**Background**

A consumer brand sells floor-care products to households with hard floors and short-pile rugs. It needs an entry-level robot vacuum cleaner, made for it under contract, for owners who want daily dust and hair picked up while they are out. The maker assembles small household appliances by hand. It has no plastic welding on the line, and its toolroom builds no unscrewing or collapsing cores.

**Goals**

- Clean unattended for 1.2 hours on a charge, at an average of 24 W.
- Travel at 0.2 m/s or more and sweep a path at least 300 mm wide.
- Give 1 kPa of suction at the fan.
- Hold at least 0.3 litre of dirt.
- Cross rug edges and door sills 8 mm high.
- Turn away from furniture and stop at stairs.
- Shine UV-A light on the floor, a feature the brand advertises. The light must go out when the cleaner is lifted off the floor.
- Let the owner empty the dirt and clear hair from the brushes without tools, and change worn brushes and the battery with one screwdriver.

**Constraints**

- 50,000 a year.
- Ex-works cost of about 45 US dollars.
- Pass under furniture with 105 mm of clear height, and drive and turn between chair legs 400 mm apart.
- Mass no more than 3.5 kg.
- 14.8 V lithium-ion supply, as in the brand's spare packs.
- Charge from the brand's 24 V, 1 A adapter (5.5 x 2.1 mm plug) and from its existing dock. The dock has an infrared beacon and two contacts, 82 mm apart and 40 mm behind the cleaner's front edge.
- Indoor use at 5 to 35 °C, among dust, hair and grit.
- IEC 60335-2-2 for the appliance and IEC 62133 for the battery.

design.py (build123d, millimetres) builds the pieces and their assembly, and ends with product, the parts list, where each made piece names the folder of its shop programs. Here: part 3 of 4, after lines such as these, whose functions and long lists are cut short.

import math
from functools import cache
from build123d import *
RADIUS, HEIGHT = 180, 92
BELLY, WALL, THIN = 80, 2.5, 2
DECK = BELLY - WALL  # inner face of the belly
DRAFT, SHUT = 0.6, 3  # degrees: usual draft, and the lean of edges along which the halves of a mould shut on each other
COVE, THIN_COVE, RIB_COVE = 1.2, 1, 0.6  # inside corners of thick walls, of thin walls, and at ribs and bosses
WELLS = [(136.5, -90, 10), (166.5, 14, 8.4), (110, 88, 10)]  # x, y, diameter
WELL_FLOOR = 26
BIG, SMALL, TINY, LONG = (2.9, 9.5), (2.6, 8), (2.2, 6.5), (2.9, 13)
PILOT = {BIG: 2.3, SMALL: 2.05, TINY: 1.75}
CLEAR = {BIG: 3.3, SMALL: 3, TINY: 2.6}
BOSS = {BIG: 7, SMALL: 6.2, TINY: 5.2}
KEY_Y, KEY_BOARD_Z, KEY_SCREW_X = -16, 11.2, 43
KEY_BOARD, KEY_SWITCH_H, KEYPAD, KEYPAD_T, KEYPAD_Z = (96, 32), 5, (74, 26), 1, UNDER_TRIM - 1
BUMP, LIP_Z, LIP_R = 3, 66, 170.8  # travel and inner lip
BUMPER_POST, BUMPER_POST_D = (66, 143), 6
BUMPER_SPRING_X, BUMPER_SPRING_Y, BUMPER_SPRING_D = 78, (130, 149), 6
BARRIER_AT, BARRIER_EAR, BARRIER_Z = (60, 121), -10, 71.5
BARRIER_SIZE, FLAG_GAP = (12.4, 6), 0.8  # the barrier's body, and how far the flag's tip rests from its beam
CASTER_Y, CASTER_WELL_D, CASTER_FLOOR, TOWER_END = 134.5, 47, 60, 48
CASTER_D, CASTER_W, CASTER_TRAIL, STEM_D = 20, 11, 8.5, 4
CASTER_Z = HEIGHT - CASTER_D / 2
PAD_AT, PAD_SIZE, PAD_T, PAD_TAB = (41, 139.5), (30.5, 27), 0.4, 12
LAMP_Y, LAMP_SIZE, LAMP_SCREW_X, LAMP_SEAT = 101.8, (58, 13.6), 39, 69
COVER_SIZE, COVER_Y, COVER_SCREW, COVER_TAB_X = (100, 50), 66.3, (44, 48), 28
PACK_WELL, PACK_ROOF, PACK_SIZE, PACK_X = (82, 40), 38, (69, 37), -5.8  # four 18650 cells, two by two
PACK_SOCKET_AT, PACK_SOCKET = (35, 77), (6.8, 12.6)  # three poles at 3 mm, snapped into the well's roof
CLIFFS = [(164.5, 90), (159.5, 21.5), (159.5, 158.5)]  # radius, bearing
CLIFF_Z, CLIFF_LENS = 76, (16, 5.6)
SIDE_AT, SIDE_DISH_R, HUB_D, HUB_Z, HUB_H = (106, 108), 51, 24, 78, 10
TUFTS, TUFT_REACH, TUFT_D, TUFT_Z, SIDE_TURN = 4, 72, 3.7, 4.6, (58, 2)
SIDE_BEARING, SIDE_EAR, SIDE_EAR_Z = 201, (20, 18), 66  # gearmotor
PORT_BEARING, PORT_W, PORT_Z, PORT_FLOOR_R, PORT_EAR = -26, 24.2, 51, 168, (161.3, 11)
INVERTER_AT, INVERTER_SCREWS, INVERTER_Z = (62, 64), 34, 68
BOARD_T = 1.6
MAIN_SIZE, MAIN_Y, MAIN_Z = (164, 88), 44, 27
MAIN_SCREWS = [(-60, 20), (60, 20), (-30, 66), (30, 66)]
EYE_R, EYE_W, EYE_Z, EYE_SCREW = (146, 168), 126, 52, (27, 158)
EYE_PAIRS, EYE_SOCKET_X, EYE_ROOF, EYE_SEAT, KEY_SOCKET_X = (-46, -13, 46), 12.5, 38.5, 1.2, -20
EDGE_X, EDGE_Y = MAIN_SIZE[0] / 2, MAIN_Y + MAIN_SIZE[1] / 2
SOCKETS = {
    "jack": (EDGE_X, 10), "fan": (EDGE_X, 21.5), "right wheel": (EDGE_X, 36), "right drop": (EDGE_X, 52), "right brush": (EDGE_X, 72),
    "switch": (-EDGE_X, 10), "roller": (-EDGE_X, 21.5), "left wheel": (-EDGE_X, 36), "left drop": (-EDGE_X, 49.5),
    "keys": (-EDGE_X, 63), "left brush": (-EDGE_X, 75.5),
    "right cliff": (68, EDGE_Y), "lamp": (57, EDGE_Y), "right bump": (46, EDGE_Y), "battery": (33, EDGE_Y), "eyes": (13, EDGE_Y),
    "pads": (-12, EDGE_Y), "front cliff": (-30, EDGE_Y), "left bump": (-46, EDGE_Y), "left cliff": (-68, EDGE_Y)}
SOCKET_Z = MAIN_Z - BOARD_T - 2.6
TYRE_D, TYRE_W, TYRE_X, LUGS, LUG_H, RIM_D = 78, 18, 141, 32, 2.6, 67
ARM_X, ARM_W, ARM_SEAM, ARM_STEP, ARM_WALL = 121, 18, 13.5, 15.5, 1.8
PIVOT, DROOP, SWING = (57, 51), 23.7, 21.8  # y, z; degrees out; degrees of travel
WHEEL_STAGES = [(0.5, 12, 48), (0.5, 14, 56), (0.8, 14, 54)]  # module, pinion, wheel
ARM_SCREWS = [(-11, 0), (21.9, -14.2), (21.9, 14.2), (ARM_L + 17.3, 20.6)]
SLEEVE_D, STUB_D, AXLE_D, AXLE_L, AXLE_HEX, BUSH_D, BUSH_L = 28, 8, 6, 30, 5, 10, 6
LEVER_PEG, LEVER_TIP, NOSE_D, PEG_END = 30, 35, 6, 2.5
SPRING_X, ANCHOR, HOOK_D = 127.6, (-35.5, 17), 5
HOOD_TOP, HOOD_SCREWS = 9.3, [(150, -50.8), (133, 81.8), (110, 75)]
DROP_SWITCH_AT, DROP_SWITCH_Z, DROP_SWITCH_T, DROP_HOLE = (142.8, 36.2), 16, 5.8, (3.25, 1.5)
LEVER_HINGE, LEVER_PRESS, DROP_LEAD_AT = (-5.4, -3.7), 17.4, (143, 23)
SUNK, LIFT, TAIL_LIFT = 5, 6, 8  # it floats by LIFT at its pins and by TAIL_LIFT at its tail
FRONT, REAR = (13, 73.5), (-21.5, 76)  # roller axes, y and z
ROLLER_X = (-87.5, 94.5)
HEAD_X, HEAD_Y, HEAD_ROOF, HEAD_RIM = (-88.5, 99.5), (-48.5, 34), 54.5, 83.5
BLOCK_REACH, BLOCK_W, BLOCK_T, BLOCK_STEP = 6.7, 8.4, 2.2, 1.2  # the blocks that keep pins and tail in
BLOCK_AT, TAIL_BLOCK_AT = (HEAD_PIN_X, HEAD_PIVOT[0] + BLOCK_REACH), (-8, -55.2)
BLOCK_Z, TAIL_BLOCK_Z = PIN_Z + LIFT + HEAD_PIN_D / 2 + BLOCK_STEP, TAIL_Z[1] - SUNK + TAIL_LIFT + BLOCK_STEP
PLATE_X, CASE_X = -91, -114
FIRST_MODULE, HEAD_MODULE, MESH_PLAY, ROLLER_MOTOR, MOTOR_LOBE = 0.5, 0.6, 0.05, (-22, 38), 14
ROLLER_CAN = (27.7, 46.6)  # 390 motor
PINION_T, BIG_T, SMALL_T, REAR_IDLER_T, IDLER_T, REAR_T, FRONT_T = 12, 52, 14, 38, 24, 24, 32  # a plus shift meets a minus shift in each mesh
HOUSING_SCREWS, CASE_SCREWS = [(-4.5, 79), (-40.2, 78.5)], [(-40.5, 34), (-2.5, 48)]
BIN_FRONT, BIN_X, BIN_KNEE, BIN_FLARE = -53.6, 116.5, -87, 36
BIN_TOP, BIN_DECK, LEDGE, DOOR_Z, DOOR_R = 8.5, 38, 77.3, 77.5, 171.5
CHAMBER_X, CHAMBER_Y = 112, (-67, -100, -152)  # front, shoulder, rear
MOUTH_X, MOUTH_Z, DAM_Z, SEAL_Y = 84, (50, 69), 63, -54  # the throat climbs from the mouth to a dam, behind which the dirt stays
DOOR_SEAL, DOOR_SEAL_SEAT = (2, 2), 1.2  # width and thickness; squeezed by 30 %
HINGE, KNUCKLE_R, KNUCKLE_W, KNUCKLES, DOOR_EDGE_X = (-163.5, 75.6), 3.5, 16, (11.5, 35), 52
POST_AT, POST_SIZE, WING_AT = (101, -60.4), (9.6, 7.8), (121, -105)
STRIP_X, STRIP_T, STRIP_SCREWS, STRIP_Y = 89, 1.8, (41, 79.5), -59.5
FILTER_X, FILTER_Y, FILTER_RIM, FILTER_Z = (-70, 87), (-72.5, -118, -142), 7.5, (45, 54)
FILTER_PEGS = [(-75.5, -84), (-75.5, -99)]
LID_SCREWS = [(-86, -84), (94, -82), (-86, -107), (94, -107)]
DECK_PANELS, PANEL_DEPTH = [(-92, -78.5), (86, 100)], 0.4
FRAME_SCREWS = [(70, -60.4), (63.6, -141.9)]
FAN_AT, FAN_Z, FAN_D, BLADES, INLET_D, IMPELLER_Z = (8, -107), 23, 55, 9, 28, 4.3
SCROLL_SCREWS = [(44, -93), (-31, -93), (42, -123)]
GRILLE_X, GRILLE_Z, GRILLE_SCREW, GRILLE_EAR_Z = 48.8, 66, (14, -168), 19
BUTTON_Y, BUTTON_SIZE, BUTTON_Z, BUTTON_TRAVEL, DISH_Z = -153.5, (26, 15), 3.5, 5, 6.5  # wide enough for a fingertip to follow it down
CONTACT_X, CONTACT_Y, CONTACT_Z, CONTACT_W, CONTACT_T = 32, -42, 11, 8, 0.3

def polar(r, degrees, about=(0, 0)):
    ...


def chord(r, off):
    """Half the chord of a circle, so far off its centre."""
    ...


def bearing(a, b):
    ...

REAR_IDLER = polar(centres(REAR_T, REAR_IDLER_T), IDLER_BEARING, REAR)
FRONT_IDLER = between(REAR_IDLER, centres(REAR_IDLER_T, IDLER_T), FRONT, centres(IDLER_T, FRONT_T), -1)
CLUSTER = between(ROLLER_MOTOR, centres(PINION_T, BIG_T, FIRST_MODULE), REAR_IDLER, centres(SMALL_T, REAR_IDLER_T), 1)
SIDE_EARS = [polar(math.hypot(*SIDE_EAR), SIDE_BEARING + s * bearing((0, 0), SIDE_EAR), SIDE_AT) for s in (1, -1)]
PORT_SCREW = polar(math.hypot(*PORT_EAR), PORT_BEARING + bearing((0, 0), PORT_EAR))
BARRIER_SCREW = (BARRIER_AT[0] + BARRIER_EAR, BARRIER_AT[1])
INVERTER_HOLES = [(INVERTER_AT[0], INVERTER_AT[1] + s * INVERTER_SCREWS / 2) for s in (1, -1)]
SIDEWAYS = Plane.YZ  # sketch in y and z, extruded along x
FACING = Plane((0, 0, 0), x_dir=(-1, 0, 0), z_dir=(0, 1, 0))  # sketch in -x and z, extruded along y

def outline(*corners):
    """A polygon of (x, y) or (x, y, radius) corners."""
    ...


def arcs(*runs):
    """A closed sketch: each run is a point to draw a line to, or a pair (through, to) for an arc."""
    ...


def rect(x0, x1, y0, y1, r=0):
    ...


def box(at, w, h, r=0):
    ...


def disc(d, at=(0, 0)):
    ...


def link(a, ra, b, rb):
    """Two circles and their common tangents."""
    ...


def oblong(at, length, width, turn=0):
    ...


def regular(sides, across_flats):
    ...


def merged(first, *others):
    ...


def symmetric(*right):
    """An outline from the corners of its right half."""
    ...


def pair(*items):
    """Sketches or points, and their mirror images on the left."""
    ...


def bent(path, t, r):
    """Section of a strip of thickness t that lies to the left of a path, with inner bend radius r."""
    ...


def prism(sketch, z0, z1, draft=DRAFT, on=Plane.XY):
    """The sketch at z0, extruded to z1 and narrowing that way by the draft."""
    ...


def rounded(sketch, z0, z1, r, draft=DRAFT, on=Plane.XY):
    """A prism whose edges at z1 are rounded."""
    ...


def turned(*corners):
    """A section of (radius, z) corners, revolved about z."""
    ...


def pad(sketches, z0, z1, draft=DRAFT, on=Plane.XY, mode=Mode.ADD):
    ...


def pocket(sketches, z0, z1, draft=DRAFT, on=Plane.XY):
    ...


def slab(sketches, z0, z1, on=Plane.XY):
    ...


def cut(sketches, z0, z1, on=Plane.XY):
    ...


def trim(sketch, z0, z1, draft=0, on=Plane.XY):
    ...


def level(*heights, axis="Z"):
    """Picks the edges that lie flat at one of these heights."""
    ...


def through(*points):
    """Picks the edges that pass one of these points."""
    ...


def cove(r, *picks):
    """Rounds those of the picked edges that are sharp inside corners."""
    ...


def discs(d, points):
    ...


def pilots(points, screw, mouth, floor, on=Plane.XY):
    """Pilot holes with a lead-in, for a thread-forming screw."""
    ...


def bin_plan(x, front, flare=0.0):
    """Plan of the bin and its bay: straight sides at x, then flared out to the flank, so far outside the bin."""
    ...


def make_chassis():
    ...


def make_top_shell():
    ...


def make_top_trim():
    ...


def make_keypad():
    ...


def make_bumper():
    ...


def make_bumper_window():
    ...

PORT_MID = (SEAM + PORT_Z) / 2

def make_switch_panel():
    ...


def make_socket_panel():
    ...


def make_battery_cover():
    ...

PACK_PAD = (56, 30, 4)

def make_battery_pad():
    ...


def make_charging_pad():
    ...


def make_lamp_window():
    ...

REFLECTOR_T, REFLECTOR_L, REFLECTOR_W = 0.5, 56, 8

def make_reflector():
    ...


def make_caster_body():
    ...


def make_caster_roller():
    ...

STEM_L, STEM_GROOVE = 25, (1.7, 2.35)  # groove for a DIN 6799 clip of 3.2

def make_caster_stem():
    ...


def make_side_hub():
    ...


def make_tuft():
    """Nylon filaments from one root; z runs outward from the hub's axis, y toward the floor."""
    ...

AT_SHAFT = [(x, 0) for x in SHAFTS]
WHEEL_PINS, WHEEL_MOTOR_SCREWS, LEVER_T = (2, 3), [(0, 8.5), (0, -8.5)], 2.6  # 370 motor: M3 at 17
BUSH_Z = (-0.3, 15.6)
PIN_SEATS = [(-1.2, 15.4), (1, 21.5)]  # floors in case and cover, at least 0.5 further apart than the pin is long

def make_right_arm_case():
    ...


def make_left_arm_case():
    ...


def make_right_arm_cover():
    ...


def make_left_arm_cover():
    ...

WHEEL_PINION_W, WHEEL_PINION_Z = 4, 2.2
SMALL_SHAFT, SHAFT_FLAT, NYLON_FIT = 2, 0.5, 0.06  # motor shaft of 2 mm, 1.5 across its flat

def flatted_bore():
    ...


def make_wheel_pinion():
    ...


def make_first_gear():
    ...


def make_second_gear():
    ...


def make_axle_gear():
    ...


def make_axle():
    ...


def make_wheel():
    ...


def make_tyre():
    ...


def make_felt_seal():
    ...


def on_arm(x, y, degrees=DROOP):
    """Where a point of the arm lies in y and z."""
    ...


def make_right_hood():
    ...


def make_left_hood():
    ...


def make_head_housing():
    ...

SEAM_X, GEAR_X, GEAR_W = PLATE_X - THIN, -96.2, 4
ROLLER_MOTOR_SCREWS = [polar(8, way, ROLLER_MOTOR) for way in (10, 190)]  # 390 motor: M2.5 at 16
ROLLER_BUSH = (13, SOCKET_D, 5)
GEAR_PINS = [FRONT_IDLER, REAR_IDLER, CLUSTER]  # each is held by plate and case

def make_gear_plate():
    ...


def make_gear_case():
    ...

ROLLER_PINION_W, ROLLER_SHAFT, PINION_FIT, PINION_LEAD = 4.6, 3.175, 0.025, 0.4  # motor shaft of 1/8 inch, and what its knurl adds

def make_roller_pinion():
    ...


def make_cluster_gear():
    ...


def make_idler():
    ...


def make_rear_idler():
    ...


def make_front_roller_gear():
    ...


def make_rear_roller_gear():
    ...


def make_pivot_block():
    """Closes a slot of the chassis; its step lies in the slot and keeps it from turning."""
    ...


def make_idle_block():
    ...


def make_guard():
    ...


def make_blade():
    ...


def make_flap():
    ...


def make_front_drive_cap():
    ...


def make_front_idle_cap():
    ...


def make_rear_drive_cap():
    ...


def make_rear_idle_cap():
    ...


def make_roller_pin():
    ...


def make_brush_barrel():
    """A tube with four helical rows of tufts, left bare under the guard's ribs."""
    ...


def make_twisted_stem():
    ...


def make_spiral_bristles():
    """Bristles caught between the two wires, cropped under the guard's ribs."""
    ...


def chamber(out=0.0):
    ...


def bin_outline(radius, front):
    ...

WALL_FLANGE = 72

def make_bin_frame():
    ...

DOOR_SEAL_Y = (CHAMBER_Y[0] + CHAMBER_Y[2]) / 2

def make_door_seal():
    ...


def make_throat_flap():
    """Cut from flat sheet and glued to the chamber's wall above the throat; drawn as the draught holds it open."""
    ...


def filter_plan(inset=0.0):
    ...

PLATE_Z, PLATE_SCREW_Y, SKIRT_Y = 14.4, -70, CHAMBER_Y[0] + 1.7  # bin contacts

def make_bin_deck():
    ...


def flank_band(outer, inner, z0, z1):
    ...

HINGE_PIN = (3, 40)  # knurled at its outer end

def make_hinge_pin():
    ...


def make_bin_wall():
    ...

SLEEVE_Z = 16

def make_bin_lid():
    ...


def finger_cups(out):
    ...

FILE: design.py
def make_grille():
    top, cup = BIN_TOP + 0.3, -164
    with BuildPart() as p:
        pad(finger_cups(1.6), -RADIUS, cup + 1.6, DRAFT, FACING)
        pad(pair(rect(GRILLE_SCREW[0] - 4.5, GRILLE_SCREW[0] + 4.5, GRILLE_EAR_Z - 0.1, GRILLE_EAR_Z + 2.1)), -RADIUS, GRILLE_SCREW[1] + 3.5, DRAFT, FACING)
        add(flank_band(1, 60, top, GRILLE_Z), mode=Mode.INTERSECT)
        add(flank_band(0, 2.4, top, GRILLE_Z) & prism(rect(-GRILLE_X, GRILLE_X, 0, 80), -RADIUS - 1, -150, 0, FACING))
        cove(0.8, lambda edge: True)
        # Flanges behind the bin's wall
        flanges = pair(rect(GRILLE_X - 2.4, GRILLE_X + 4, top + 2.2, GRILLE_Z - 3))
        add([flank_band(2.3, 3.9, top, GRILLE_Z) & prism(s, -RADIUS, -150, 0, FACING) for s in flanges])
        add([rounded(plan, -RADIUS - 1, cup, 0.8, DRAFT, FACING) for plan in finger_cups(0)], mode=Mode.SUBTRACT)
        pad(pair(rect(30, 31.6, 14.5, 32.5)), cup + 0.5, cup - 7, DRAFT, FACING)
        cove(RIB_COVE, through(*pair((30, cup, 23.5), (31.6, cup, 23.5))))
        # Exhaust slots, slits and the round boss's groove
        rows = [rect(3.5, reach, z - 1, z + 1, 0.8) for z, reach in ((40, 40), (45, 40), (50, 40), (55, 35), (60, 35))]
        cut(pair(*rows, rect(38, 43, 56.5, 58.5), rect(11, 21, 12, 13.6), rect(11, 21, 33.6, 35.2), rect(39, 44, 10.8, 12.2)), -RADIUS - 1, -163, FACING)
        add(flank_band(-1, 0.6, top, GRILLE_Z) & prism(disc(24, (0, 23.5)) - disc(21.4, (0, 23.5)), -RADIUS - 1, -160, 0, FACING), mode=Mode.SUBTRACT)
        # Six swirled grooves in the boss
        swirl = arcs(polar(2.4, 0), (polar(6.2, -48), polar(9.8, -80)), polar(9.8, -87), (polar(6.2, -57), polar(2.4, -22)))
        grooves = [prism(Pos(0, 23.5) * Rot(0, 0, 60 * k) * swirl, -RADIUS - 1, -160, 0, FACING) for k in range(6)]
        add([flank_band(-1, 0.4, top, GRILLE_Z) & groove for groove in grooves], mode=Mode.SUBTRACT)
        cut(pair(link(GRILLE_SCREW, CLEAR[SMALL] / 2, (GRILLE_SCREW[0], GRILLE_SCREW[1] + 6), CLEAR[SMALL] / 2 + 0.1)), GRILLE_EAR_Z - 1, GRILLE_EAR_Z + 3)
    return p.part


def make_bin_door():
    (y, z), top, r = HINGE, DOOR_Z + THIN, 3.2
    plan = bin_outline(DOOR_R, BIN_FRONT) & rect(-200, 200, y, 0) & merged(rect(-BIN_X, BIN_X, -100, BIN_FRONT, 7), rect(-200, 200, -200, BIN_KNEE + 5))
    inner, outer = KNUCKLES
    spans = [rect(KNUCKLE_W / 2 - inner + 0.4, inner - KNUCKLE_W / 2 - 0.4, -180, -150),
             *pair(rect(inner + KNUCKLE_W / 2 + 0.4, outer - KNUCKLE_W / 2 - 0.4, -180, -150), rect(outer + KNUCKLE_W / 2 + 0.4, DOOR_EDGE_X, -180, -150))]
    lugs = prism(outline((y + 5.5, top), (y - r - 0.05, top), (y - r, z - r, r - 0.1), (y + r, z - r, r - 0.1), (y + r + 0.05, DOOR_Z), (y + 5.5, DOOR_Z)),
                 -60, 60, 0, SIDEWAYS)
    screws = [(x, STRIP_Y) for x in STRIP_SCREWS]
    with BuildPart() as p:
        add(turned((DOOR_R - 1.9, top), (DOOR_R, top), (DOOR_R - 0.1, WALL_FLANGE + 0.5), (DOOR_R - 1.8, WALL_FLANGE + 0.5)))
        add(prism(bin_plan(BIN_X, -80), top, WALL_FLANGE) - prism(rect(-DOOR_EDGE_X - 18, DOOR_EDGE_X + 18, -210, 0), top + 1, WALL_FLANGE - 1, -DRAFT),
            mode=Mode.INTERSECT)
        slab(plan.faces()[0] - rect(-DOOR_EDGE_X + 1, DOOR_EDGE_X - 1, -180, y + 4.4), DOOR_Z, top)
        cove(RIB_COVE, through(*pair((*polar(DOOR_R - 1.9, -52), DOOR_Z))))
        add([lugs & prism(s, top, WALL_FLANGE) for s in spans])
        # Rib that keeps the dirt off the seal, with its row of teeth
        slab(chamber(-0.6) - chamber(-2), DOOR_Z, DOOR_Z - 2.2)
        slab(pair(*[box((x, CHAMBER_Y[0] - 3), 1.2, 3) for x in range(32, 105, 9)]), DOOR_Z, DOOR_Z - 1.6)
        pad(discs(BOSS[SMALL], pair(*screws)), DOOR_Z, DOOR_Z - 6)
        cove(RIB_COVE, lambda edge: edge.is_closed)
        # Curved rib that keeps the filter down
        y_rim = FILTER_Y[2] + 2
        pad(arcs((-10, y_rim), ((0, y_rim + 3), (10, y_rim)), (9, y_rim - 1.7), ((0, y_rim + 1), (-9, y_rim - 1.7))), DOOR_Z, FILTER_Z[1] + 0.4)
        cut(pair(box(POST_AT, POST_SIZE[0] + 0.4, POST_SIZE[1] + 0.4, 1)), DOOR_Z, top)
        for s in (1, -1):
            cut(disc(HINGE_PIN[0] - 0.02, HINGE), s * inner, s * 60, SIDEWAYS)
        pilots(pair(*screws), SMALL, top, DOOR_Z - 6.1)
    return p.part


def make_lip_strip():
    """z = 0 on the door's outer face."""
    front, screws = BIN_FRONT + 1.7, pair(*[(x, STRIP_Y) for x in STRIP_SCREWS])
    with BuildPart() as p:
        slab(symmetric((STRIP_X, front), (STRIP_X, -65), (25.5, -65), (21, -70)), 0, STRIP_T)
        pad(rect(1 - MOUTH_X, MOUTH_X - 1, BIN_FRONT + 0.15, front), 0, -4)
        # Relief for what is left of the door's gate
        pocket(box((0, BIN_FRONT), 12, 1.4), -4, 0)
        cut(rect(-STRIP_X, STRIP_X, front - 2.6, front), STRIP_T - 0.5, STRIP_T)
        cut(discs(6, screws), STRIP_T - 0.7, STRIP_T)
        cut(discs(CLEAR[SMALL], screws), 0, STRIP_T)
    return p.part


CATCH_W, CATCH_LEAF = 23, (7.1, 9.5)


def make_door_catch():
    """The origin is where its screw enters the deck."""
    (a, b), z = CATCH_LEAF, DOOR_Z + THIN + 0.05 - BIN_DECK
    section = outline((-4.3, 0.05), (-4.3, -2.05), (b, -2.05, 3), (b, z + 4.2), (b + 1, z + 6.4, 0.5), (a + 1.5, z + 6.4, 0.5),
                      (a - 0.3, z + 3), (a - 1.7, z + 0.8), (a - 1.7, z), (a, z), (a, 0.05, 1))
    with BuildPart() as p:
        pad(section, 0, CATCH_W / 2, DRAFT, SIDEWAYS)
        pad(section, 0, -CATCH_W / 2, DRAFT, SIDEWAYS)
        cut(disc(CLEAR[SMALL]), -3, 1)
    return p.part


PLUG_T = 1.5


def make_screw_plug():
    with BuildPart() as p:
        with BuildSketch():
            SlotOverall(9.2, 6.2)
        extrude(amount=PLUG_T)
    return p.part


SEAL_T, SEAL_LIP, SEAL_FLARE, SEAL_SPIGOT = 0.9, 5.9, 4, 3  # the head's back wall bends the lip by 0.4, and suction draws it on


def seal_ring(out):
    return box((0, 0), 2 * (MOUTH_X + out), MOUTH_Z[1] - MOUTH_Z[0] + 2 * out, max(out, 0) + 0.3)


def seal_cone(inset):
    return Solid.make_loft([Pos(0, 0, z) * seal_ring(out - inset).outer_wire() for z, out in ((SEAL_T, 1.2), (SEAL_LIP, 1.2 + SEAL_FLARE))], ruled=True)


def make_mouth_seal():
    """A flared lip all round the bin's mouth; z points at the brush head."""
    with BuildPart() as p:
        slab(seal_ring(-0.08), -SEAL_SPIGOT, 0)
        slab(seal_ring(1.2), 0, SEAL_T)
        add(seal_cone(0) - seal_cone(1.05))
        cut(seal_ring(-SEAL_T), -SEAL_SPIGOT, SEAL_T)
    return p.part


def make_filter_frame():
    (x0, x1), (z0, z1), rim = FILTER_X, FILTER_Z, FILTER_RIM
    sag, half = FILTER_Y[1] - FILTER_Y[2], (x1 - x0) / 2
    arc_r = (half * half + sag * sag) / (2 * sag)
    centre = Pos(x0 + half, FILTER_Y[2] + arc_r)
    cells = [box((x0 + rim / 2 + k * (x1 - x0 - rim) / 21, FILTER_Y[0] - rim / 2), 4.8, 4.3) for k in range(22)]
    cells += [centre * Rot(0, 0, k * 2.95) * box((0, rim / 2 - arc_r), 4.8, 4.3) for k in range(-10, 11)]
    cells += [box((x, y), 4.3, 9.4) for x in (x0 + rim / 2, x1 - rim / 2) for y in (-85, -96.4, -107.8)] + discs(3.8, [(x0 + 3.9, -116.2), (x1 - 3.9, -116.2)])
    with BuildPart() as p:
        pad(filter_plan(), z1, z0)
        # The soft spigot is 0.15 a side larger than its seat, which it grips and seals
        slab(filter_plan(5.4), z0, z0 - 2.7)
        # Peg bar at one end, pull tab at the other
        slab([rect(x0 - 8.6, x0 - 2.4, -106, -77, 2.5), rect(x0 - 4, x0 + 1, -103, -80), rect(x1 - 1, x1 + 10.5, -99, -89.5, 3)], z1, z1 - THIN)
        pocket(filter_plan(rim), z1, z0 - 3)
        pocket(cells, z1, z0 + 1.6)
        cut(discs(2.8, FILTER_PEGS), z0, z1)
    return p.part


def make_pleats():
    (z0, z1), pitch = FILTER_Z, 6.4
    xs = [-FILTER_X[1] + k * pitch / 2 for k in range(51)]
    height = lambda k: z1 - 2.2 if k % 2 else z0 + 1
    with BuildPart() as p:
        slab(outline(*[(x, height(k)) for k, x in enumerate(xs)], *[(x, height(k) + 1) for k, x in enumerate(xs)][::-1]), -150, -70, FACING)
        trim(filter_plan(FILTER_RIM + 0.12), z0, z1)
    return p.part


OUTLET_Y, SPRING_PEG_Z = -146, 14.2


def scroll_plan(wall, end=OUTLET_Y):
    at = lambda r, way: polar(FAN_D / 2 + r + wall, way, FAN_AT)
    return arcs(at(2, -60 + 2 * wall), (at(3.5, 15), at(5.5, 90)), (at(6.7, 135), at(8, 180)),
                (-29 - wall, end), (31 + 1.2 * wall + 0.6 * (OUTLET_Y - end), end))


FAN_MOTOR_SCREWS = [polar(8, way, FAN_AT) for way in (0, 180)]


def spring_shelf():
    return rect(-12, 12, BUTTON_Y - BUTTON_SIZE[1] / 2, OUTLET_Y + 2, 3)


def before_outlet():
    """All that lies ahead of the outlet's leaning face."""
    return prism(rect(-70, 70, OUTLET_Y, -50), BIN_DECK, FAN_Z - 1, SHUT)


def make_scroll():
    with BuildPart() as p:
        add(prism(scroll_plan(1.8), BIN_DECK, FAN_Z) & before_outlet())
        slab([link(at, 4, polar(FAN_D / 2, bearing(FAN_AT, at), FAN_AT), 4) for at in SCROLL_SCREWS], BIN_DECK, BIN_DECK - THIN)
        add(rounded(scroll_plan(0, OUTLET_Y - 2), BIN_DECK, FAN_Z + THIN, 0.8), mode=Mode.SUBTRACT)
        # Seat and guide of the latch's spring
        slab(spring_shelf(), FAN_Z, FAN_Z + THIN)
        pad(pair(rect(7, 8.4, BUTTON_Y - 5, OUTLET_Y + 7)), FAN_Z + 1, FAN_Z + 6)
        pad(disc(3.1, (0, BUTTON_Y)), FAN_Z, SPRING_PEG_Z)
        cut([disc(6.2, FAN_AT), *discs(2.2, FAN_MOTOR_SCREWS)], FAN_Z, FAN_Z + THIN)
        cut(discs(CLEAR[SMALL], SCROLL_SCREWS), BIN_DECK - THIN, BIN_DECK)
    return p.part


def make_impeller():
    r = FAN_D / 2 - 0.3
    blade = arcs(polar(11, 0), (polar(19, -32), polar(r, -52)), polar(r, -56.5), (polar(19, -38.5), polar(11, -9.5)))  # curved backward
    with BuildPart() as p:
        slab(disc(FAN_D), 0, 1.5)
        pad(disc(6.4), 1, 7)
        with PolarLocations(0, BLADES):
            pad(blade, 1, 10)
        cut(flatted_bore(), 0, 7)
    return p.part


BUTTON_SEAT = 8.6


def make_bin_button():
    (w, d), flat = BUTTON_SIZE, BUTTON_SIZE[1] / 2 - 5.2
    with BuildPart() as p:
        pad(box((0, 0), w, d, 1.5), SLEEVE_Z, BUTTON_Z)
        slab(box((0, 0), w + 3, d + 2, 1.5), SLEEVE_Z, SLEEVE_Z + THIN)
        # Ramp that rides under the top's rim
        cut(outline((flat, BUTTON_Z), (d / 2 + 1, BUTTON_Z + 6), (d / 2 + 1, 0), (flat, 0)), -w, w, SIDEWAYS)
        pocket(box((0, 0), w - 3.6, d - 3.4, 1), SLEEVE_Z + THIN, BUTTON_SEAT)
        pocket([*pair(rect(3.5, w / 2 - 2.2, 1.9 - d / 2, flat)), rect(-4, 4, 1.9 - d / 2, -2.8)], BUTTON_SEAT + 0.1, BUTTON_Z + 2.2)
    return p.part


CONTACT_PATH = [(3.7, 0), (-11, 0), (-23.05, 17), (-20, 22)]
PLATE_T, PLATE_PATH = 0.4, [(SKIRT_Y - PLATE_SCREW_Y, 22), (SKIRT_Y - PLATE_SCREW_Y, 0), (-3.6, 0)]


def contact(path, t, width):
    with BuildPart() as p:
        slab(bent(path, t, 3 * t), -width / 2, width / 2, SIDEWAYS)
        cut(disc(CLEAR[TINY]), -1, 1)
    return p.part


def make_contact_spring():
    return contact(CONTACT_PATH, CONTACT_T, CONTACT_W)


def make_contact_plate():
    return contact(PLATE_PATH, PLATE_T, CONTACT_W + 2)


# Boards, bare, with the parts on +z

def board(shape, holes, d):
    with BuildPart() as p:
        slab(shape, 0, BOARD_T)
        cut(discs(d, holes), 0, BOARD_T)
    return p.part


MAIN_HOLES = [(-x, y - MAIN_Y) for x, y in MAIN_SCREWS]


def make_main_board():
    return board(box((0, 0), *MAIN_SIZE, 4), MAIN_HOLES, CLEAR[SMALL])


def make_key_board():
    return board(box((0, 0), *KEY_BOARD, 2), pair((KEY_SCREW_X, 0)), CLEAR[TINY])


EYE_CORNERS = [(EYE_W / 2, chord(r, EYE_W / 2)) for r in EYE_R]


def make_sensor_board():
    (x, inner), (_, outer) = EYE_CORNERS
    return board(arcs((x, inner), (x, outer), ((0, EYE_R[1]), (-x, outer)), (-x, inner), ((0, EYE_R[0]), (x, inner))), pair(EYE_SCREW), CLEAR[SMALL])

def make_sensor_carrier():
    """A hood over the sensor board, whose fins keep each emitter's light from its receiver."""
    (x, inner), (_, outer), roof, top = *EYE_CORNERS, EYE_ROOF + THIN, EYE_Z - BOARD_T
    band = lambda a, b: arcs((x, inner + a), (x, inner + b), ((0, EYE_R[0] + b), (-x, inner + b)), (-x, inner + a), ((0, EYE_R[0] + a), (x, inner + a)))
    with BuildPart() as p:
        slab(band(0, EYE_R[1] - EYE_R[0]), EYE_ROOF, roof)
        pad([band(0, 1.8), *pair(rect(x - 1.8, x, inner + 1, inner + 21))], roof, top)
        cove(THIN_COVE, through((0, EYE_R[0] + 1.8, roof), *pair((x - 1.8, inner + 12, roof), (x - 1.8, inner + 2.6, roof + 5))))
        pocket(box((EYE_SOCKET_X, EYE_R[0]), 18.6, 10), top, roof + 1)
        pad([Rot(0, 0, -math.degrees(math.asin(at / 160))) * rect(-0.7, 0.7, 158, EYE_R[1] - 1.5) for at in EYE_PAIRS], roof, top - 0.4)
        pad(discs(9.2, pair(EYE_SCREW)), roof, top)
        pocket(discs(5.8, pair(EYE_SCREW)), EYE_ROOF, top - EYE_SEAT)
        cut(discs(CLEAR[SMALL], pair(EYE_SCREW)), roof, top)
    return p.part


# Springs: outside diameter, wire, fitted length

SPRING_FROM, SPRING_TO = [polar(r, bearing(a, b), a) for r, a, b in (
    (HOOK_D / 2 + 0.2, ANCHOR, on_arm(0, LEVER_PEG)), (HOOK_D / 2, on_arm(0, LEVER_PEG), ANCHOR))]
ARM_SPRING = (7.4, 0.8, round(math.dist(SPRING_FROM, SPRING_TO), 1))
BUMPER_SPRING = (BUMPER_SPRING_D, 0.5, BUMPER_SPRING_Y[1] - BUMPER_SPRING_Y[0])
BUTTON_SPRING = (4.3, 0.45, FAN_Z - BUTTON_SEAT)


def coil(outer, wire, length):
    return tube(outer, outer - 2 * wire, length)


def tube(outer, bore, length):
    with BuildPart() as p:
        with BuildSketch():
            Circle(outer / 2)
            Circle(bore / 2, mode=Mode.SUBTRACT)
        extrude(amount=length)
    return p.part


def make_arm_spring():
    return coil(*ARM_SPRING)


def make_bumper_spring():
    return coil(*BUMPER_SPRING)


def make_button_spring():
    return coil(*BUTTON_SPRING)


# Bought parts

def pan_screw(d, length, head, height, point):
    with BuildPart() as p:
        add(turned((0, -length), (0.1 * d if point else 0.38 * d, -length), (d / 2, (0.8 if point else 0.12) * d - length),
                   (d / 2, 0), (head / 2, 0), (head / 2, 0.52 * height), (0.32 * head, height), (0, height)))
        pocket([box((0, 0), 0.55 * head, 0.17 * head), box((0, 0), 0.17 * head, 0.55 * head)], height, 0.4 * height, 6)
    return p.part


def tapping(size):
    return pan_screw(*size, 1.9 * size[0], 0.83 * size[0], True)


def dowel(d, length):
    with BuildPart() as p:
        add(turned((0, 0), (0.4 * d, 0), (d / 2, 0.1 * d), (d / 2, length - 0.1 * d), (0.4 * d, length), (0, length)))
    return p.part


FACE_HOLES = [polar(8, way) for way in (0, 180)]


def motor_can(d, length, nose, shaft, holes, thread, encoder=False):
    """The face is at z = 0, the shaft points to +z."""
    with BuildPart() as p:
        add(turned((0, -length), (d / 2, -length, 0.6), (d / 2, 0, 0.8), (nose / 2, 0), (nose / 2, 1.7), (0, 1.7)))
        if encoder:
            slab(disc(7), -length, -length - 1)
            slab(disc(d - 0.6), -length - 1, -length - 2.6)
            slab(box((0, 9), 11, 4), -length - 2.6, -length - 7)
        cut(disc(shaft + 0.1), -length - 3 if encoder else 1 - length, 2)
        cut(discs(thread, holes), -4, 0)
    return p.part


def make_roller_motor():
    d, length = ROLLER_CAN
    with BuildPart() as p:
        add(motor_can(d, length, 10, ROLLER_SHAFT, FACE_HOLES, 2.5))
        slab(box((0, -7), 7.4, 5.8), -length, -length - 7)
    return p.part


def motor_shaft(d, back, front, flat_from=0, magnet=0, knurl=0):
    with BuildPart() as p:
        slab(disc(d), back, front)
        if knurl:
            slab(disc(d + PINION_FIT), front - knurl, front)
        if flat_from:
            cut(rect(SHAFT_FLAT, d, -d, d), flat_from, front)
        if magnet:
            slab(disc(magnet), back, back + 2.5)
    return p.part


SIDE_FACE, SIDE_CAN = 74.6, 28


def make_side_gearmotor():
    ears = [(SIDE_EAR[0], s * SIDE_EAR[1]) for s in (1, -1)]
    with BuildPart() as p:
        slab(link((0, 0), 11, (SIDE_CAN, 0), 13.2), SIDE_EAR_Z - 2, SIDE_FACE)
        slab(link(ears[0], 3.8, ears[1], 3.8), SIDE_EAR_Z - 2, SIDE_EAR_Z)
        slab(disc(24.4, (SIDE_CAN, 0)), SIDE_EAR_Z - 2, SIDE_EAR_Z - 23)
        slab(disc(9), SIDE_FACE, HUB_Z - 0.8)
        cut(disc(6.1), SIDE_EAR_Z, HUB_Z)
        cut(discs(CLEAR[SMALL], ears), SIDE_EAR_Z - 2, SIDE_EAR_Z)
    return p.part


def make_side_shaft():
    with BuildPart() as p:
        slab(disc(6), SIDE_EAR_Z + 0.1, HUB_Z)
        slab(regular(4, 4.1), HUB_Z, HUB_Z + 5.5)
        cut(disc(PILOT[TINY]), HUB_Z - 1.5, HUB_Z + 6)
    return p.part


def make_battery():
    length, side = PACK_SIZE
    with BuildPart() as p:
        slab(box((0, side / 2), side, side, 9), -length / 2, length / 2, SIDEWAYS)
        fillet([edge for edge in edges() if level(-length / 2, length / 2, axis="X")(edge)], 2)
    return p.part


def make_battery_socket():
    """z = 0 on the roof of the well; the barbs catch behind it."""
    (w, length), back = PACK_SOCKET, -THIN - 0.1
    with BuildPart() as p:
        slab(box((0, 0), w, length), -3.6, 14)
        slab(box((0, 0), w + 2, length + 2), 0, 1.2)
        slab(pair(outline((length / 2, back), (length / 2 + 0.6, back), (length / 2, -3.6))), -2, 2, SIDEWAYS)
        slab(rect(-w / 2 - 0.6, 0, -1.2, 1.2), 12, 13.5)
        cut(box((0, 0), 4.6, 10.1), 5, 14)
    return p.part


def make_battery_plug():
    latch = outline((2, 22), (5.1, 22), (5.1, 10.4), (3.5, 10.9), (3.5, 11.9), (4.1, 11.9), (4.1, 20), (2, 20))
    with BuildPart() as p:
        slab(box((0, 0), 4.4, 9.9), 5, 22)
        slab(latch, -2, 2, FACING)
    return p.part


def make_cliff_sensor():
    with BuildPart() as p:
        slab(box((0, 0), 6.6, 17.6, 2), -7, -THIN)
        slab(oblong((0, 0), *CLIFF_LENS, 90), -THIN, 0)
    return p.part


def make_light_barrier():
    with BuildPart() as p:
        slab(box((0, 0), *BARRIER_SIZE), 0, -12)
        slab(link((0, 0), 3, (BARRIER_EAR, 0), 3), 0, -1.5)
        cut(box((0, 0), 4, 8), -3, -13)
        cut(disc(CLEAR[TINY], (BARRIER_EAR, 0)), -2, 0)
    return p.part


def make_drop_switch():
    with BuildPart() as p:
        slab(box((0, 0), 12.8, 6.5), -DROP_SWITCH_T / 2, DROP_SWITCH_T / 2)
        slab([box((x, 4.7), 0.9, 3.2) for x in (-5.1, 0, 5.1)], -0.3, 0.3)
        cut(discs(2.1, pair(DROP_HOLE)), -3, 3)
    return p.part


def make_switch_lever():
    with BuildPart() as p:
        slab([disc(0.8, LEVER_HINGE), outline((-5.4, -3.95), (7.5, -7.7), (7.6, -7.4), (-5.4, -3.65))], -1.9, 1.9)
    return p.part


def make_uv_tube():
    with BuildPart() as p:
        slab(disc(4, (0, 4)), -29, 29, SIDEWAYS)
        slab(pair(box((31, 0), 6, 7, 1)), 0, 7)
    return p.part


def make_inverter():
    with BuildPart() as p:
        slab(box((0, 0), 18, INVERTER_SCREWS + 8, 1), 0, -1.2)
        slab([box((0, 4), 13, 14), box((-3, -8), 8, 4)], -1.2, -10)
        slab(disc(5, (5, -9)), -1.2, -9)
        cut(discs(CLEAR[SMALL], [(0, s * INVERTER_SCREWS / 2) for s in (1, -1)]), -2, 0)
    return p.part


def make_rocker():
    with BuildPart() as p:
        slab(box((0, 0), 21, 15), 0, 2)
        slab(box((0, 0), 19, 12.7), 0, -11)
        slab(pair(box((3.5, 0), 0.8, 4.8)), -11, -17.1)
        slab(outline((-8, 2), (8, 2), (8, 5.1), (0, 3.2), (-8, 2.4)), -5, 5, Plane.XZ)
    return p.part


def make_jack():
    with BuildPart() as p:
        add(turned((0, -13), (3.25, -13), (3.25, -8), (4, -8), (4, 0), (5, 0), (5, 2), (2.85, 2), (2.85, -7), (1, -7), (1, 1), (0, 1)))
    return p.part


def nut(across_flats, thread, height):
    with BuildPart() as p:
        slab(regular(6, across_flats) - disc(thread), 0, height)
    return p.part


def make_e_clip():
    with BuildPart() as p:
        slab(disc(7) - disc(3.2) - outline((0, 1.3), (0, -1.3), (4, -1.6), (4, 1.6)), 0, 0.6)
    return p.part


# Places

SIDES = (1, -1)
NAMED = {1: "right", -1: "left"}
OVER = Rot(180, 0, 0)  # turns a screw to point at the belly


def meshed(turn, count, other, way):
    """The turn of a gear that lies in the direction way from one that stands at turn."""
    return way + 180 + 180 / other - (turn - way) * count / other


SECOND_TURN = meshed(0, WHEEL_STAGES[2][2], WHEEL_STAGES[2][1], 180)
FIRST_TURN = meshed(SECOND_TURN, WHEEL_STAGES[1][2], WHEEL_STAGES[1][1], 180)
WHEEL_PINION_TURN = meshed(FIRST_TURN, WHEEL_STAGES[0][2], WHEEL_STAGES[0][1], 180)
FRONT_IDLER_TURN = meshed(0, FRONT_T, IDLER_T, bearing(FRONT, FRONT_IDLER))
REAR_IDLER_TURN = meshed(FRONT_IDLER_TURN, IDLER_T, REAR_IDLER_T, bearing(FRONT_IDLER, REAR_IDLER))
REAR_TURN = meshed(REAR_IDLER_TURN, REAR_IDLER_T, REAR_T, bearing(REAR_IDLER, REAR))
CLUSTER_TURN = meshed(REAR_IDLER_TURN, REAR_IDLER_T, SMALL_T, bearing(REAR_IDLER, CLUSTER))
ROLLER_PINION_TURN = meshed(CLUSTER_TURN, BIG_T, PINION_T, bearing(CLUSTER, ROLLER_MOTOR))


def arm(s, at=(0, 0), z=0, turn=0):
    way = polar(1, 180 - DROOP)
    return Plane((s * ARM_X, *PIVOT), x_dir=(0, *way), z_dir=(s, 0, 0)).location * Pos(*at, z) * Rot(0, 0, turn)


def across(at, x, turn=0):
    """At (y, z) and x, with z along +x."""
    return SIDEWAYS.location * Pos(*at, x) * Rot(0, 0, turn)


HEAD = Pos(0, 0, -SUNK)


def in_head(at, x, turn=0):
    return HEAD * across(at, x, turn)


def side(s, z=0, turn=0):
    return Pos(s * SIDE_AT[0], SIDE_AT[1], z) * Rot(0, 0, turn)


def port(s):
    way = PORT_BEARING if s > 0 else 180 - PORT_BEARING
    return Plane((*polar(PORT_FLOOR_R, way), PORT_MID), x_dir=(*polar(1, way + 90), 0), z_dir=(*polar(1, way), 0)).location


def drop_switch(s):
    return Pos(s * DROP_SWITCH_AT[0], DROP_SWITCH_AT[1], DROP_SWITCH_Z + DROP_SWITCH_T / 2) * Rot(0, 0, 180) * Rot(0, 90 - 90 * s, 0)


def upward(points, z):
    return [Pos(*at, z) * OVER for at in points]


def downward(points, z):
    return [Pos(*at, z) for at in points]


def names(piece, count):
    return [f"{piece}-{k + 1}" for k in range(count)]


def put(copies, way=None, travel=40, **more):
    return {"put": [copies] if isinstance(copies, str) else copies, **({"from": way, "travel": travel} if way else {}), **more}


def hinge(name, on, at, axis=(1, 0, 0), **more):
    return {"name": name, "type": "hinge", "on": on, "moves": name, "at": list(at), "axis": list(axis), **more}


def mesh(follows, drive, ratio, follower, driver):
    return {"follows": follows, "drive": drive, "ratio": ratio, "between": [follower, driver]}


def made(name, material, finish, **more):
    return {name: {"folder": name.lower().replace(" ", "_"), "material": material, "finish": finish, **more}}


def bought(name, sold_as, finish=None, **more):
    return {name: {"bought": sold_as, **({"finish": finish} if finish else {}), **more}}


def harness(cores, *points, ends=None, start="frame", rest="frame"):
    """Leads of (diameter, colour) that run side by side through points; the first point is on the body start, and ends fans them out to their terminals."""
    at = [Vector(p) for p in points]
    runs = [(b - a).normalized() for a, b in zip(at, at[1:])]
    ways = [(runs[max(k - 1, 0)] + runs[min(k, len(runs) - 1)]).normalized() for k in range(len(at))]
    sides = [Vector(0, 0, 1).cross(ways[-1])]
    for way in reversed(ways):
        sides.insert(0, (sides[0] - way * sides[0].dot(way)).normalized())
    widths, leads = [d + 0.1 for d, _ in cores], []
    for n, (d, colour) in enumerate(cores):
        aside = sum(widths[:n]) + (widths[n] - sum(widths)) / 2
        path = [Vector(ends[n]) if ends and not k else p + sides[k] * aside for k, p in enumerate(at)]
        leads.append({"d": d, "finish": f"{colour} rubber", "through": [[rest if k else start, list(p), list(ways[k])] for k, p in enumerate(path)]})
    return leads


def into(socket, beside=0, deep=-0.5):
    """The last, straight run of a lead into its socket on the main board."""
    x, y = SOCKETS[socket]
    return [(x + beside, y + run, SOCKET_Z) if y == EDGE_Y else (x + run * math.copysign(1, x), y + beside, SOCKET_Z) for run in (7, -deep)]


def tapped(d, pitch, points, z0, z1):
    return [{"male": False, "d": d, "pitch": pitch, "from": [*at, z0], "to": [*at, z1]} for at in points]


if __name__ == "__main__":
    big, small, tiny = tapping(BIG), tapping(SMALL), tapping(TINY)
    m3_short, m3_long = pan_screw(3, 5, 5.6, 2.4, False), pan_screw(3, 8, 5.6, 2.4, False)
    m25, m2 = pan_screw(2.5, 5, 5, 2.1, False), pan_screw(2, 4, 4, 1.6, False)
    wheel_motor, wheel_rotor = motor_can(24.4, 31, 6.5, SMALL_SHAFT, WHEEL_MOTOR_SCREWS, 3, True), motor_shaft(SMALL_SHAFT, -37, 6.6, WHEEL_PINION_Z + 0.3, 11)
    charging, cliff, barrier, bumper_spring = make_charging_pad(), make_cliff_sensor(), make_light_barrier(), make_bumper_spring()
    wheel_pinion, first, second, axle_gear = make_wheel_pinion(), make_first_gear(), make_second_gear(), make_axle_gear()
    axle, wheel, tyre = make_axle(), make_wheel(), make_tyre()
    axle_bush, felt, arm_spring, switch, lever = tube(BUSH_D, AXLE_D, BUSH_L), make_felt_seal(), make_arm_spring(), make_drop_switch(), make_switch_lever()
    gearmotor, side_shaft, hub, tuft = make_side_gearmotor(), make_side_shaft(), make_side_hub(), make_tuft()
    pivot_block, idle_block, roller_bush = make_pivot_block(), make_idle_block(), tube(*ROLLER_BUSH)
    catch, plug, contact_spring, contact_plate = make_door_catch(), make_screw_plug(), make_contact_spring(), make_contact_plate()
    pin_2x16, pin_3x14, pin_3x20, hinge_pin = dowel(2, 16), dowel(3, 14), dowel(3, 20), make_hinge_pin()
    caster, gear_x, door_top = Pos(0, CASTER_Y), GEAR_X - GEAR_W, DOOR_Z + THIN
    rollers = [(FRONT, 0), (REAR, REAR_TURN)]
    switch_screws = pair((DROP_SWITCH_AT[0] + DROP_HOLE[0], DROP_SWITCH_AT[1] - DROP_HOLE[1]))
    pressed = Pos(*LEVER_HINGE) * Rot(0, 0, LEVER_PRESS) * Pos(*LEVER_HINGE).inverse()
    blocks = [*downward(pair(BLOCK_AT), BLOCK_Z), Pos(*TAIL_BLOCK_AT, TAIL_BLOCK_Z) * Rot(0, 0, -90)]
    spring_way = (0, SPRING_TO[0] - SPRING_FROM[0], SPRING_TO[1] - SPRING_FROM[1])

    assembly = Compound(children=[
        Location() * make_chassis(),  # Chassis-1
        Location() * make_top_shell(),  # Top shell-1
        *[at * big for at in downward(pair(*[w[:2] for w in WELLS]), WELL_FLOOR + WALL)],  # Shell screw
        Pos(0, 0, 0.05) * make_top_trim(),  # Top trim-1
        Pos(0, KEY_Y) * make_keypad(),  # Keypad-1
        Pos(0, KEY_Y, KEY_BOARD_Z + BOARD_T) * Rot(0, 180, 0) * make_key_board(),  # Key board-1
        *[at * tiny for at in downward(pair((KEY_SCREW_X, KEY_Y)), KEY_BOARD_Z + BOARD_T)],  # Key board screw
        Pos(0, MAIN_Y, MAIN_Z) * Rot(0, 180, 0) * make_main_board(),  # Main board-1
        *[at * small for at in upward(MAIN_SCREWS, MAIN_Z - BOARD_T)],  # Main board screw
        Pos(0, 0, EYE_Z) * Rot(0, 180, 0) * make_sensor_board(),  # Sensor board-1
        Location() * make_sensor_carrier(),  # Sensor carrier-1
        *[at * small for at in upward(pair(EYE_SCREW), EYE_Z - BOARD_T - EYE_SEAT)],  # Sensor board screw
        Location() * make_bumper(),  # Bumper-1
        Location() * make_bumper_window(),  # Bumper window-1
        *[at * tube(9, 3.2, 0.8) for at in downward(pair(BUMPER_POST), LIP_Z - 1.1)],  # Bumper washer
        *[at * small for at in upward(pair(BUMPER_POST), LIP_Z - 1.1)],  # Bumper screw
        *[Pos(s * BUMPER_SPRING_X, BUMPER_SPRING_Y[0], LIP_Z - 3.05) * Rot(-90, 0, 0) * bumper_spring for s in SIDES],  # Bumper spring
        *[Pos(s * BARRIER_AT[0], BARRIER_AT[1], BARRIER_Z) * Rot(0, 0, 90 - 90 * s) * barrier for s in SIDES],  # Light barrier
        *[at * tiny for at in upward(pair(BARRIER_SCREW), BARRIER_Z - 1.5)],  # Barrier screw
        *[Pos(*polar(r, way), CLIFF_Z) * Rot(0, 0, way) * cliff for r, way in CLIFFS],  # Cliff sensor
        *[at * charging for at in downward(pair(PAD_AT), BELLY)],  # Charging pad
        port(-1) * make_switch_panel(),  # Switch panel-1
        port(-1) * Rot(0, 0, 90) * make_rocker(),  # Main switch-1
        port(1) * make_socket_panel(),  # Socket panel-1
        port(1) * make_jack(),  # Charging socket-1
        port(1) * Pos(0, 0, -5.6) * nut(13, 8, 4),  # Socket nut-1
        *[at * small for at in upward(pair(PORT_SCREW), PORT_Z - 1.85)],  # Panel screw
        Pos(PACK_X, COVER_Y, PACK_ROOF) * make_battery(),  # Battery-1
        Pos(*PACK_SOCKET_AT, PACK_ROOF) * make_battery_socket(),  # Battery socket-1
        Pos(*PACK_SOCKET_AT, PACK_ROOF) * make_battery_plug(),  # Battery plug-1
        Pos(0, COVER_Y, BELLY - THIN - PACK_PAD[2]) * make_battery_pad(),  # Battery pad-1
        Pos(0, COVER_Y, BELLY - THIN) * make_battery_cover(),  # Battery cover-1
        *[at * small for at in downward(pair(COVER_SCREW), BELLY - 0.8)],  # Cover screw
        Pos(0, LAMP_Y, DECK) * make_lamp_window(),  # Lamp window-1
        Pos(0, LAMP_Y, LAMP_SEAT) * make_uv_tube(),  # UV tube-1
        Pos(0, LAMP_Y, LAMP_SEAT) * OVER * make_reflector(),  # Reflector-1
        *[at * small for at in upward(pair((LAMP_SCREW_X, LAMP_Y)), LAMP_SEAT - REFLECTOR_T)],  # Lamp screw
        Pos(*INVERTER_AT, INVERTER_Z) * make_inverter(),  # Lamp inverter-1
        *[at * small for at in upward(INVERTER_HOLES, INVERTER_Z - 1.2)],  # Inverter screw
        caster * make_caster_body(),  # Caster body-1
        caster * Pos(0, 0, TOWER_END - STEM_GROOVE[1] - 0.2) * make_caster_stem(),  # Caster stem-1
        caster * Pos(0, 0, TOWER_END - 0.82) * make_e_clip(),  # Caster clip-1
        across((CASTER_Y + CASTER_TRAIL, CASTER_Z), 0) * make_caster_roller(),  # Caster roller-1
        across((CASTER_Y + CASTER_TRAIL, CASTER_Z), -10) * pin_3x20,  # Caster pin-1
        *[side(s, 0, 90 + s * (SIDE_BEARING - 90)) * gearmotor for s in SIDES],  # Side gearmotor
        *[side(s, 0, turn) * side_shaft for s, turn in zip(SIDES, SIDE_TURN)],  # Side shaft
        *[at * small for at in upward(pair(*SIDE_EARS), SIDE_EAR_Z - 2)],  # Gearmotor screw
        *[side(s, HUB_Z, turn) * hub for s, turn in zip(SIDES, SIDE_TURN)],  # Side hub
        *[side(s, HUB_Z, turn + k * 360 / TUFTS) * across((0, TUFT_Z), 0) * tuft for s, turn in zip(SIDES, SIDE_TURN) for k in range(TUFTS)],  # Tuft
        *[at * tiny for at in downward(pair(SIDE_AT), HUB_Z + 7)],  # Hub screw
        arm(1) * make_right_arm_case(),  # Right arm case-1
        arm(-1) * make_left_arm_case(),  # Left arm case-1
        arm(1) * make_right_arm_cover(),  # Right arm cover-1
        arm(-1) * make_left_arm_cover(),  # Left arm cover-1
        *[arm(s, (x, s * y), ARM_SEAM + 2) * tiny for s in SIDES for x, y in ARM_SCREWS],  # Arm screw
        *[arm(s, turn=90 - 90 * s) * wheel_motor for s in SIDES],  # Wheel motor
        *[arm(s, turn=WHEEL_PINION_TURN) * wheel_rotor for s in SIDES],  # Wheel rotor
        *[arm(s, at, ARM_WALL) * m3_short for s in SIDES for at in WHEEL_MOTOR_SCREWS],  # Wheel motor screw
        *[arm(s, z=WHEEL_PINION_Z + WHEEL_PINION_W, turn=WHEEL_PINION_TURN) * OVER * wheel_pinion for s in SIDES],  # Wheel pinion
        *[arm(s, AT_SHAFT[1], PIN_SEATS[0][0]) * pin_2x16 for s in SIDES],  # First pin
        *[arm(s, AT_SHAFT[2], PIN_SEATS[1][0]) * pin_3x20 for s in SIDES],  # Second pin
        *[arm(s, AT_SHAFT[1], 2.6, FIRST_TURN) * first for s in SIDES],  # First gear
        *[arm(s, AT_SHAFT[2], 6.4, SECOND_TURN) * second for s in SIDES],  # Second gear
        *[arm(s, AT_SHAFT[3], 5.85) * axle_gear for s in SIDES],  # Axle gear
        *[arm(s, AT_SHAFT[3]) * axle for s in SIDES],  # Axle
        *[arm(s, AT_SHAFT[3], z) * axle_bush for s in SIDES for z in BUSH_Z],  # Axle bush
        *[arm(s, AT_SHAFT[3], BUSH_Z[1] + BUSH_L) * felt for s in SIDES],  # Felt seal
        *[arm(s, AT_SHAFT[3], TYRE_X - ARM_X) * wheel for s in SIDES],  # Wheel
        *[arm(s, AT_SHAFT[3], TYRE_X - ARM_X) * tyre for s in SIDES],  # Tyre
        *[arm(s, AT_SHAFT[3], AXLE_L + THIN) * m3_long for s in SIDES],  # Wheel screw
        *[Plane((s * SPRING_X, *SPRING_FROM), z_dir=spring_way).location * arm_spring for s in SIDES],  # Arm spring
        *[arm(s, (0, s * LEVER_PEG), PEG_END - 0.8) * tube(8, 2.7, 0.8) for s in SIDES],  # Peg washer
        *[arm(s, (0, s * LEVER_PEG), PEG_END - 0.8) * OVER * tiny for s in SIDES],  # Peg screw
        Location() * make_right_hood(),  # Right hood-1
        Location() * make_left_hood(),  # Left hood-1
        *[at * big for at in upward(pair(*HOOD_SCREWS), PIVOT[1] - WALL)],  # Hood screw
        *[drop_switch(s) * switch for s in SIDES],  # Drop switch
        *[drop_switch(s) * pressed * lever for s in SIDES],  # Switch lever
        *[at * pan_screw(2, 16, 4, 1.6, False) for at in downward(switch_screws, DROP_SWITCH_Z + DROP_SWITCH_T)],  # Switch screw
        *[at * nut(4, 2, 1.6) for at in upward(switch_screws, HOOD_TOP)],  # Switch nut
        HEAD * make_head_housing(),  # Head housing-1
        HEAD * make_gear_plate(),  # Gear plate-1
        HEAD * make_gear_case(),  # Gear case-1
        *[in_head(at, HEAD_X[0] + 0.05) * tapping(LONG) for at in HOUSING_SCREWS],  # Housing screw
        *[in_head(at, PLATE_X) * small for at in CASE_SCREWS],  # Case screw
        in_head(ROLLER_MOTOR, PLATE_X, 10) * OVER * make_roller_motor(),  # Roller motor-1
        in_head(ROLLER_MOTOR, PLATE_X) * OVER * motor_shaft(ROLLER_SHAFT, -45.5, 14.5, knurl=6),  # Roller rotor-1
        *[in_head(at, SEAM_X) * OVER * m25 for at in ROLLER_MOTOR_SCREWS],  # Roller motor screw
        in_head(ROLLER_MOTOR, gear_x - 4.8, ROLLER_PINION_TURN) * make_roller_pinion(),  # Roller pinion-1
        in_head(CLUSTER, gear_x - GEAR_W - 0.3, CLUSTER_TURN) * make_cluster_gear(),  # Cluster gear-1
        in_head(FRONT_IDLER, gear_x, FRONT_IDLER_TURN) * make_idler(),  # Idler-1
        in_head(REAR_IDLER, gear_x, REAR_IDLER_TURN) * make_rear_idler(),  # Rear idler-1
        in_head(FRONT, gear_x) * make_front_roller_gear(),  # Front roller gear-1
        in_head(REAR, gear_x, REAR_TURN) * make_rear_roller_gear(),  # Rear roller gear-1
        *[in_head(at, PLATE_X - 21) * pin_3x20 for at in GEAR_PINS],  # Long pin
        *[in_head(at, CASE_X + THIN + 0.5) * pin_3x14 for at, turn in rollers],  # Gear pin
        *[in_head(at, GEAR_X + 0.2) * roller_bush for at, turn in rollers],  # Roller bush
        in_head(FRONT, ROLLER_X[0]) * make_brush_barrel(),  # Brush barrel-1
        in_head(FRONT, ROLLER_X[0]) * make_front_drive_cap(),  # Front drive cap-1
        in_head(FRONT, ROLLER_X[1]) * OVER * make_front_idle_cap(),  # Front idle cap-1
        in_head(REAR, ROLLER_X[0], REAR_TURN) * make_twisted_stem(),  # Twisted stem-1
        in_head(REAR, ROLLER_X[0], REAR_TURN) * make_spiral_bristles(),  # Spiral bristles-1
        in_head(REAR, ROLLER_X[0], REAR_TURN) * make_rear_drive_cap(),  # Rear drive cap-1
        in_head(REAR, ROLLER_X[1]) * OVER * make_rear_idle_cap(),  # Rear idle cap-1
        in_head(FRONT, ROLLER_X[0] + 1.1) * dowel(3, 190),  # Roller shaft-1
        in_head(REAR, ROLLER_X[1] - 0.8) * make_roller_pin(),  # Roller pin-1
        *[in_head(at, HEAD_X[1] - 0.5) * idle_block for at, turn in rollers],  # Idle block
        HEAD * make_guard(),  # Guard-1
        HEAD * make_blade(),  # Blade-1
        HEAD * make_flap(),  # Flap-1
        *[at * pivot_block for at in blocks],  # Pivot block
        *[at * Pos(0, 0, BLOCK_T) * small for at in blocks],  # Block screw
        *[at * contact_spring for at in downward(pair((CONTACT_X, CONTACT_Y)), CONTACT_Z)],  # Contact spring
        *[at * tiny for at in upward(pair((CONTACT_X, CONTACT_Y)), CONTACT_Z - CONTACT_T)],  # Contact screw
        Location() * make_bin_frame(),  # Bin frame-1
        FACING.location * Pos(0, sum(MOUTH_Z) / 2, SEAL_Y) * make_mouth_seal(),  # Mouth seal-1
        Pos(0, DOOR_SEAL_Y, LEDGE - DOOR_SEAL_SEAT) * make_door_seal(),  # Door seal-1
        Location() * make_throat_flap(),  # Throat flap-1
        Location() * make_bin_wall(),  # Bin wall-1
        *[at * small for at in downward(pair(WING_AT), WALL_FLANGE + 1.4)],  # Wing screw
        *[Pos(s * WING_AT[0], WING_AT[1], LEDGE - PLUG_T) * Rot(0, 0, s * (BIN_FLARE - 90)) * plug for s in SIDES],  # Screw plug
        Location() * make_bin_deck(),  # Bin deck-1
        *[at * big for at in upward(pair(*FRAME_SCREWS), BIN_DECK)],  # Deck screw
        *[at * contact_plate for at in downward(pair((CONTACT_X, PLATE_SCREW_Y)), PLATE_Z)],  # Contact plate
        *[at * tiny for at in upward(pair((CONTACT_X, PLATE_SCREW_Y)), PLATE_Z - PLATE_T)],  # Plate screw
        Location() * make_scroll(),  # Scroll-1
        *[at * small for at in upward(SCROLL_SCREWS, BIN_DECK - THIN)],  # Scroll screw
        Pos(*FAN_AT, FAN_Z) * motor_can(28, 11.5, 6, SMALL_SHAFT, FACE_HOLES, 2),  # Fan motor-1
        Pos(*FAN_AT, FAN_Z) * motor_shaft(SMALL_SHAFT, -10.4, 11, IMPELLER_Z),  # Fan rotor-1
        *[at * m2 for at in downward(FAN_MOTOR_SCREWS, FAN_Z + THIN)],  # Fan screw
        Pos(*FAN_AT, FAN_Z + IMPELLER_Z) * make_impeller(),  # Impeller-1
        Location() * make_bin_lid(),  # Bin lid-1
        *[at * big for at in downward(LID_SCREWS, BIN_DECK + THIN - PANEL_DEPTH)],  # Lid screw
        Location() * make_grille(),  # Grille-1
        *[at * small for at in downward(pair(GRILLE_SCREW), GRILLE_EAR_Z + THIN)],  # Grille screw
        Pos(0, BUTTON_Y) * make_bin_button(),  # Bin button-1
        Pos(0, BUTTON_Y, BUTTON_SEAT) * make_button_spring(),  # Button spring-1
        Location() * make_filter_frame(),  # Filter frame-1
        Location() * make_pleats(),  # Filter pleats-1
        Location() * make_bin_door(),  # Bin door-1
        *[across(HINGE, s * DOOR_EDGE_X) * Rot(90 + 90 * s, 0, 0) * hinge_pin for s in SIDES],  # Hinge pin
        Pos(0, 0, door_top) * make_lip_strip(),  # Lip strip-1
        *[at * small for at in downward(pair(*[(x, STRIP_Y) for x in STRIP_SCREWS]), door_top + STRIP_T - 0.7)],  # Strip screw
        *[at * catch for at in downward(pair(POST_AT), BIN_DECK)],  # Door catch
        *[at * small for at in upward(pair(POST_AT), BIN_DECK - 2.05)],  # Catch screw
    ])

    BLACK, YELLOW, WHITE = "#17171a plastic", "#f2c80f plastic", "#f1efe6 plastic"
    POM, UP, DOWN, RIGHT, LEFT, FORE, AFT = "acetal (POM)", [0, 0, 1], [0, 0, -1], [1, 0, 0], [-1, 0, 0], [0, 1, 0], [0, -1, 0]
    WHEEL_MOTOR = "DC motor 370, 12 V 4600 rpm, 4 mN m, 14 mN m at 0.9 A, with Hall encoder"

    ROLLER_DRIVE = "DC motor 390, 12 V 9000 rpm, 10 mN m, 1.2 A, with knurled shaft and a keyed 2-pole socket on its end cap"
    FAN_DRIVE = "flat brushless motor 28 x 12 with built-in driver, 14.4 V 8 W 13000 rpm, with flatted, knurled shaft"
    SIDE_DRIVE = "DC gear motor for side brushes, 12 V 0.15 A, 50:1, 150 rpm"
    SPIRAL, MICROSWITCH = "twisted-wire spiral brush 29 x 178, one end left straight", "lever microswitch 12.8 x 5.8, 3 A"
    screws = {
        "TAPPING 2.9x9.5": ["Shell", "Hood", "Deck", "Lid"], "TAPPING 2.9x13": ["Housing"],
        "TAPPING 2.6x8": ["Main board", "Sensor board", "Bumper", "Panel", "Cover", "Lamp", "Inverter",
                          "Gearmotor", "Case", "Block", "Wing", "Scroll", "Grille", "Strip", "Catch"],
        "TAPPING 2.2x6.5": ["Key board", "Barrier", "Hub", "Arm", "Peg", "Contact", "Plate"],
        # The machine screws carry a locking patch, which their names leave out
        "ISO7045 M2x16": ["Switch"], "ISO7045 M3x5": ["Wheel motor"], "ISO7045 M3x8": ["Wheel"], "ISO7045 M2.5x5": ["Roller motor"], "ISO7045 M2x4": ["Fan"]}
    dowels = {"First": "2x16", "Second": "3x20", "Long": "3x20", "Gear": "3x14", "Caster": "3x20"}
    pieces = {}
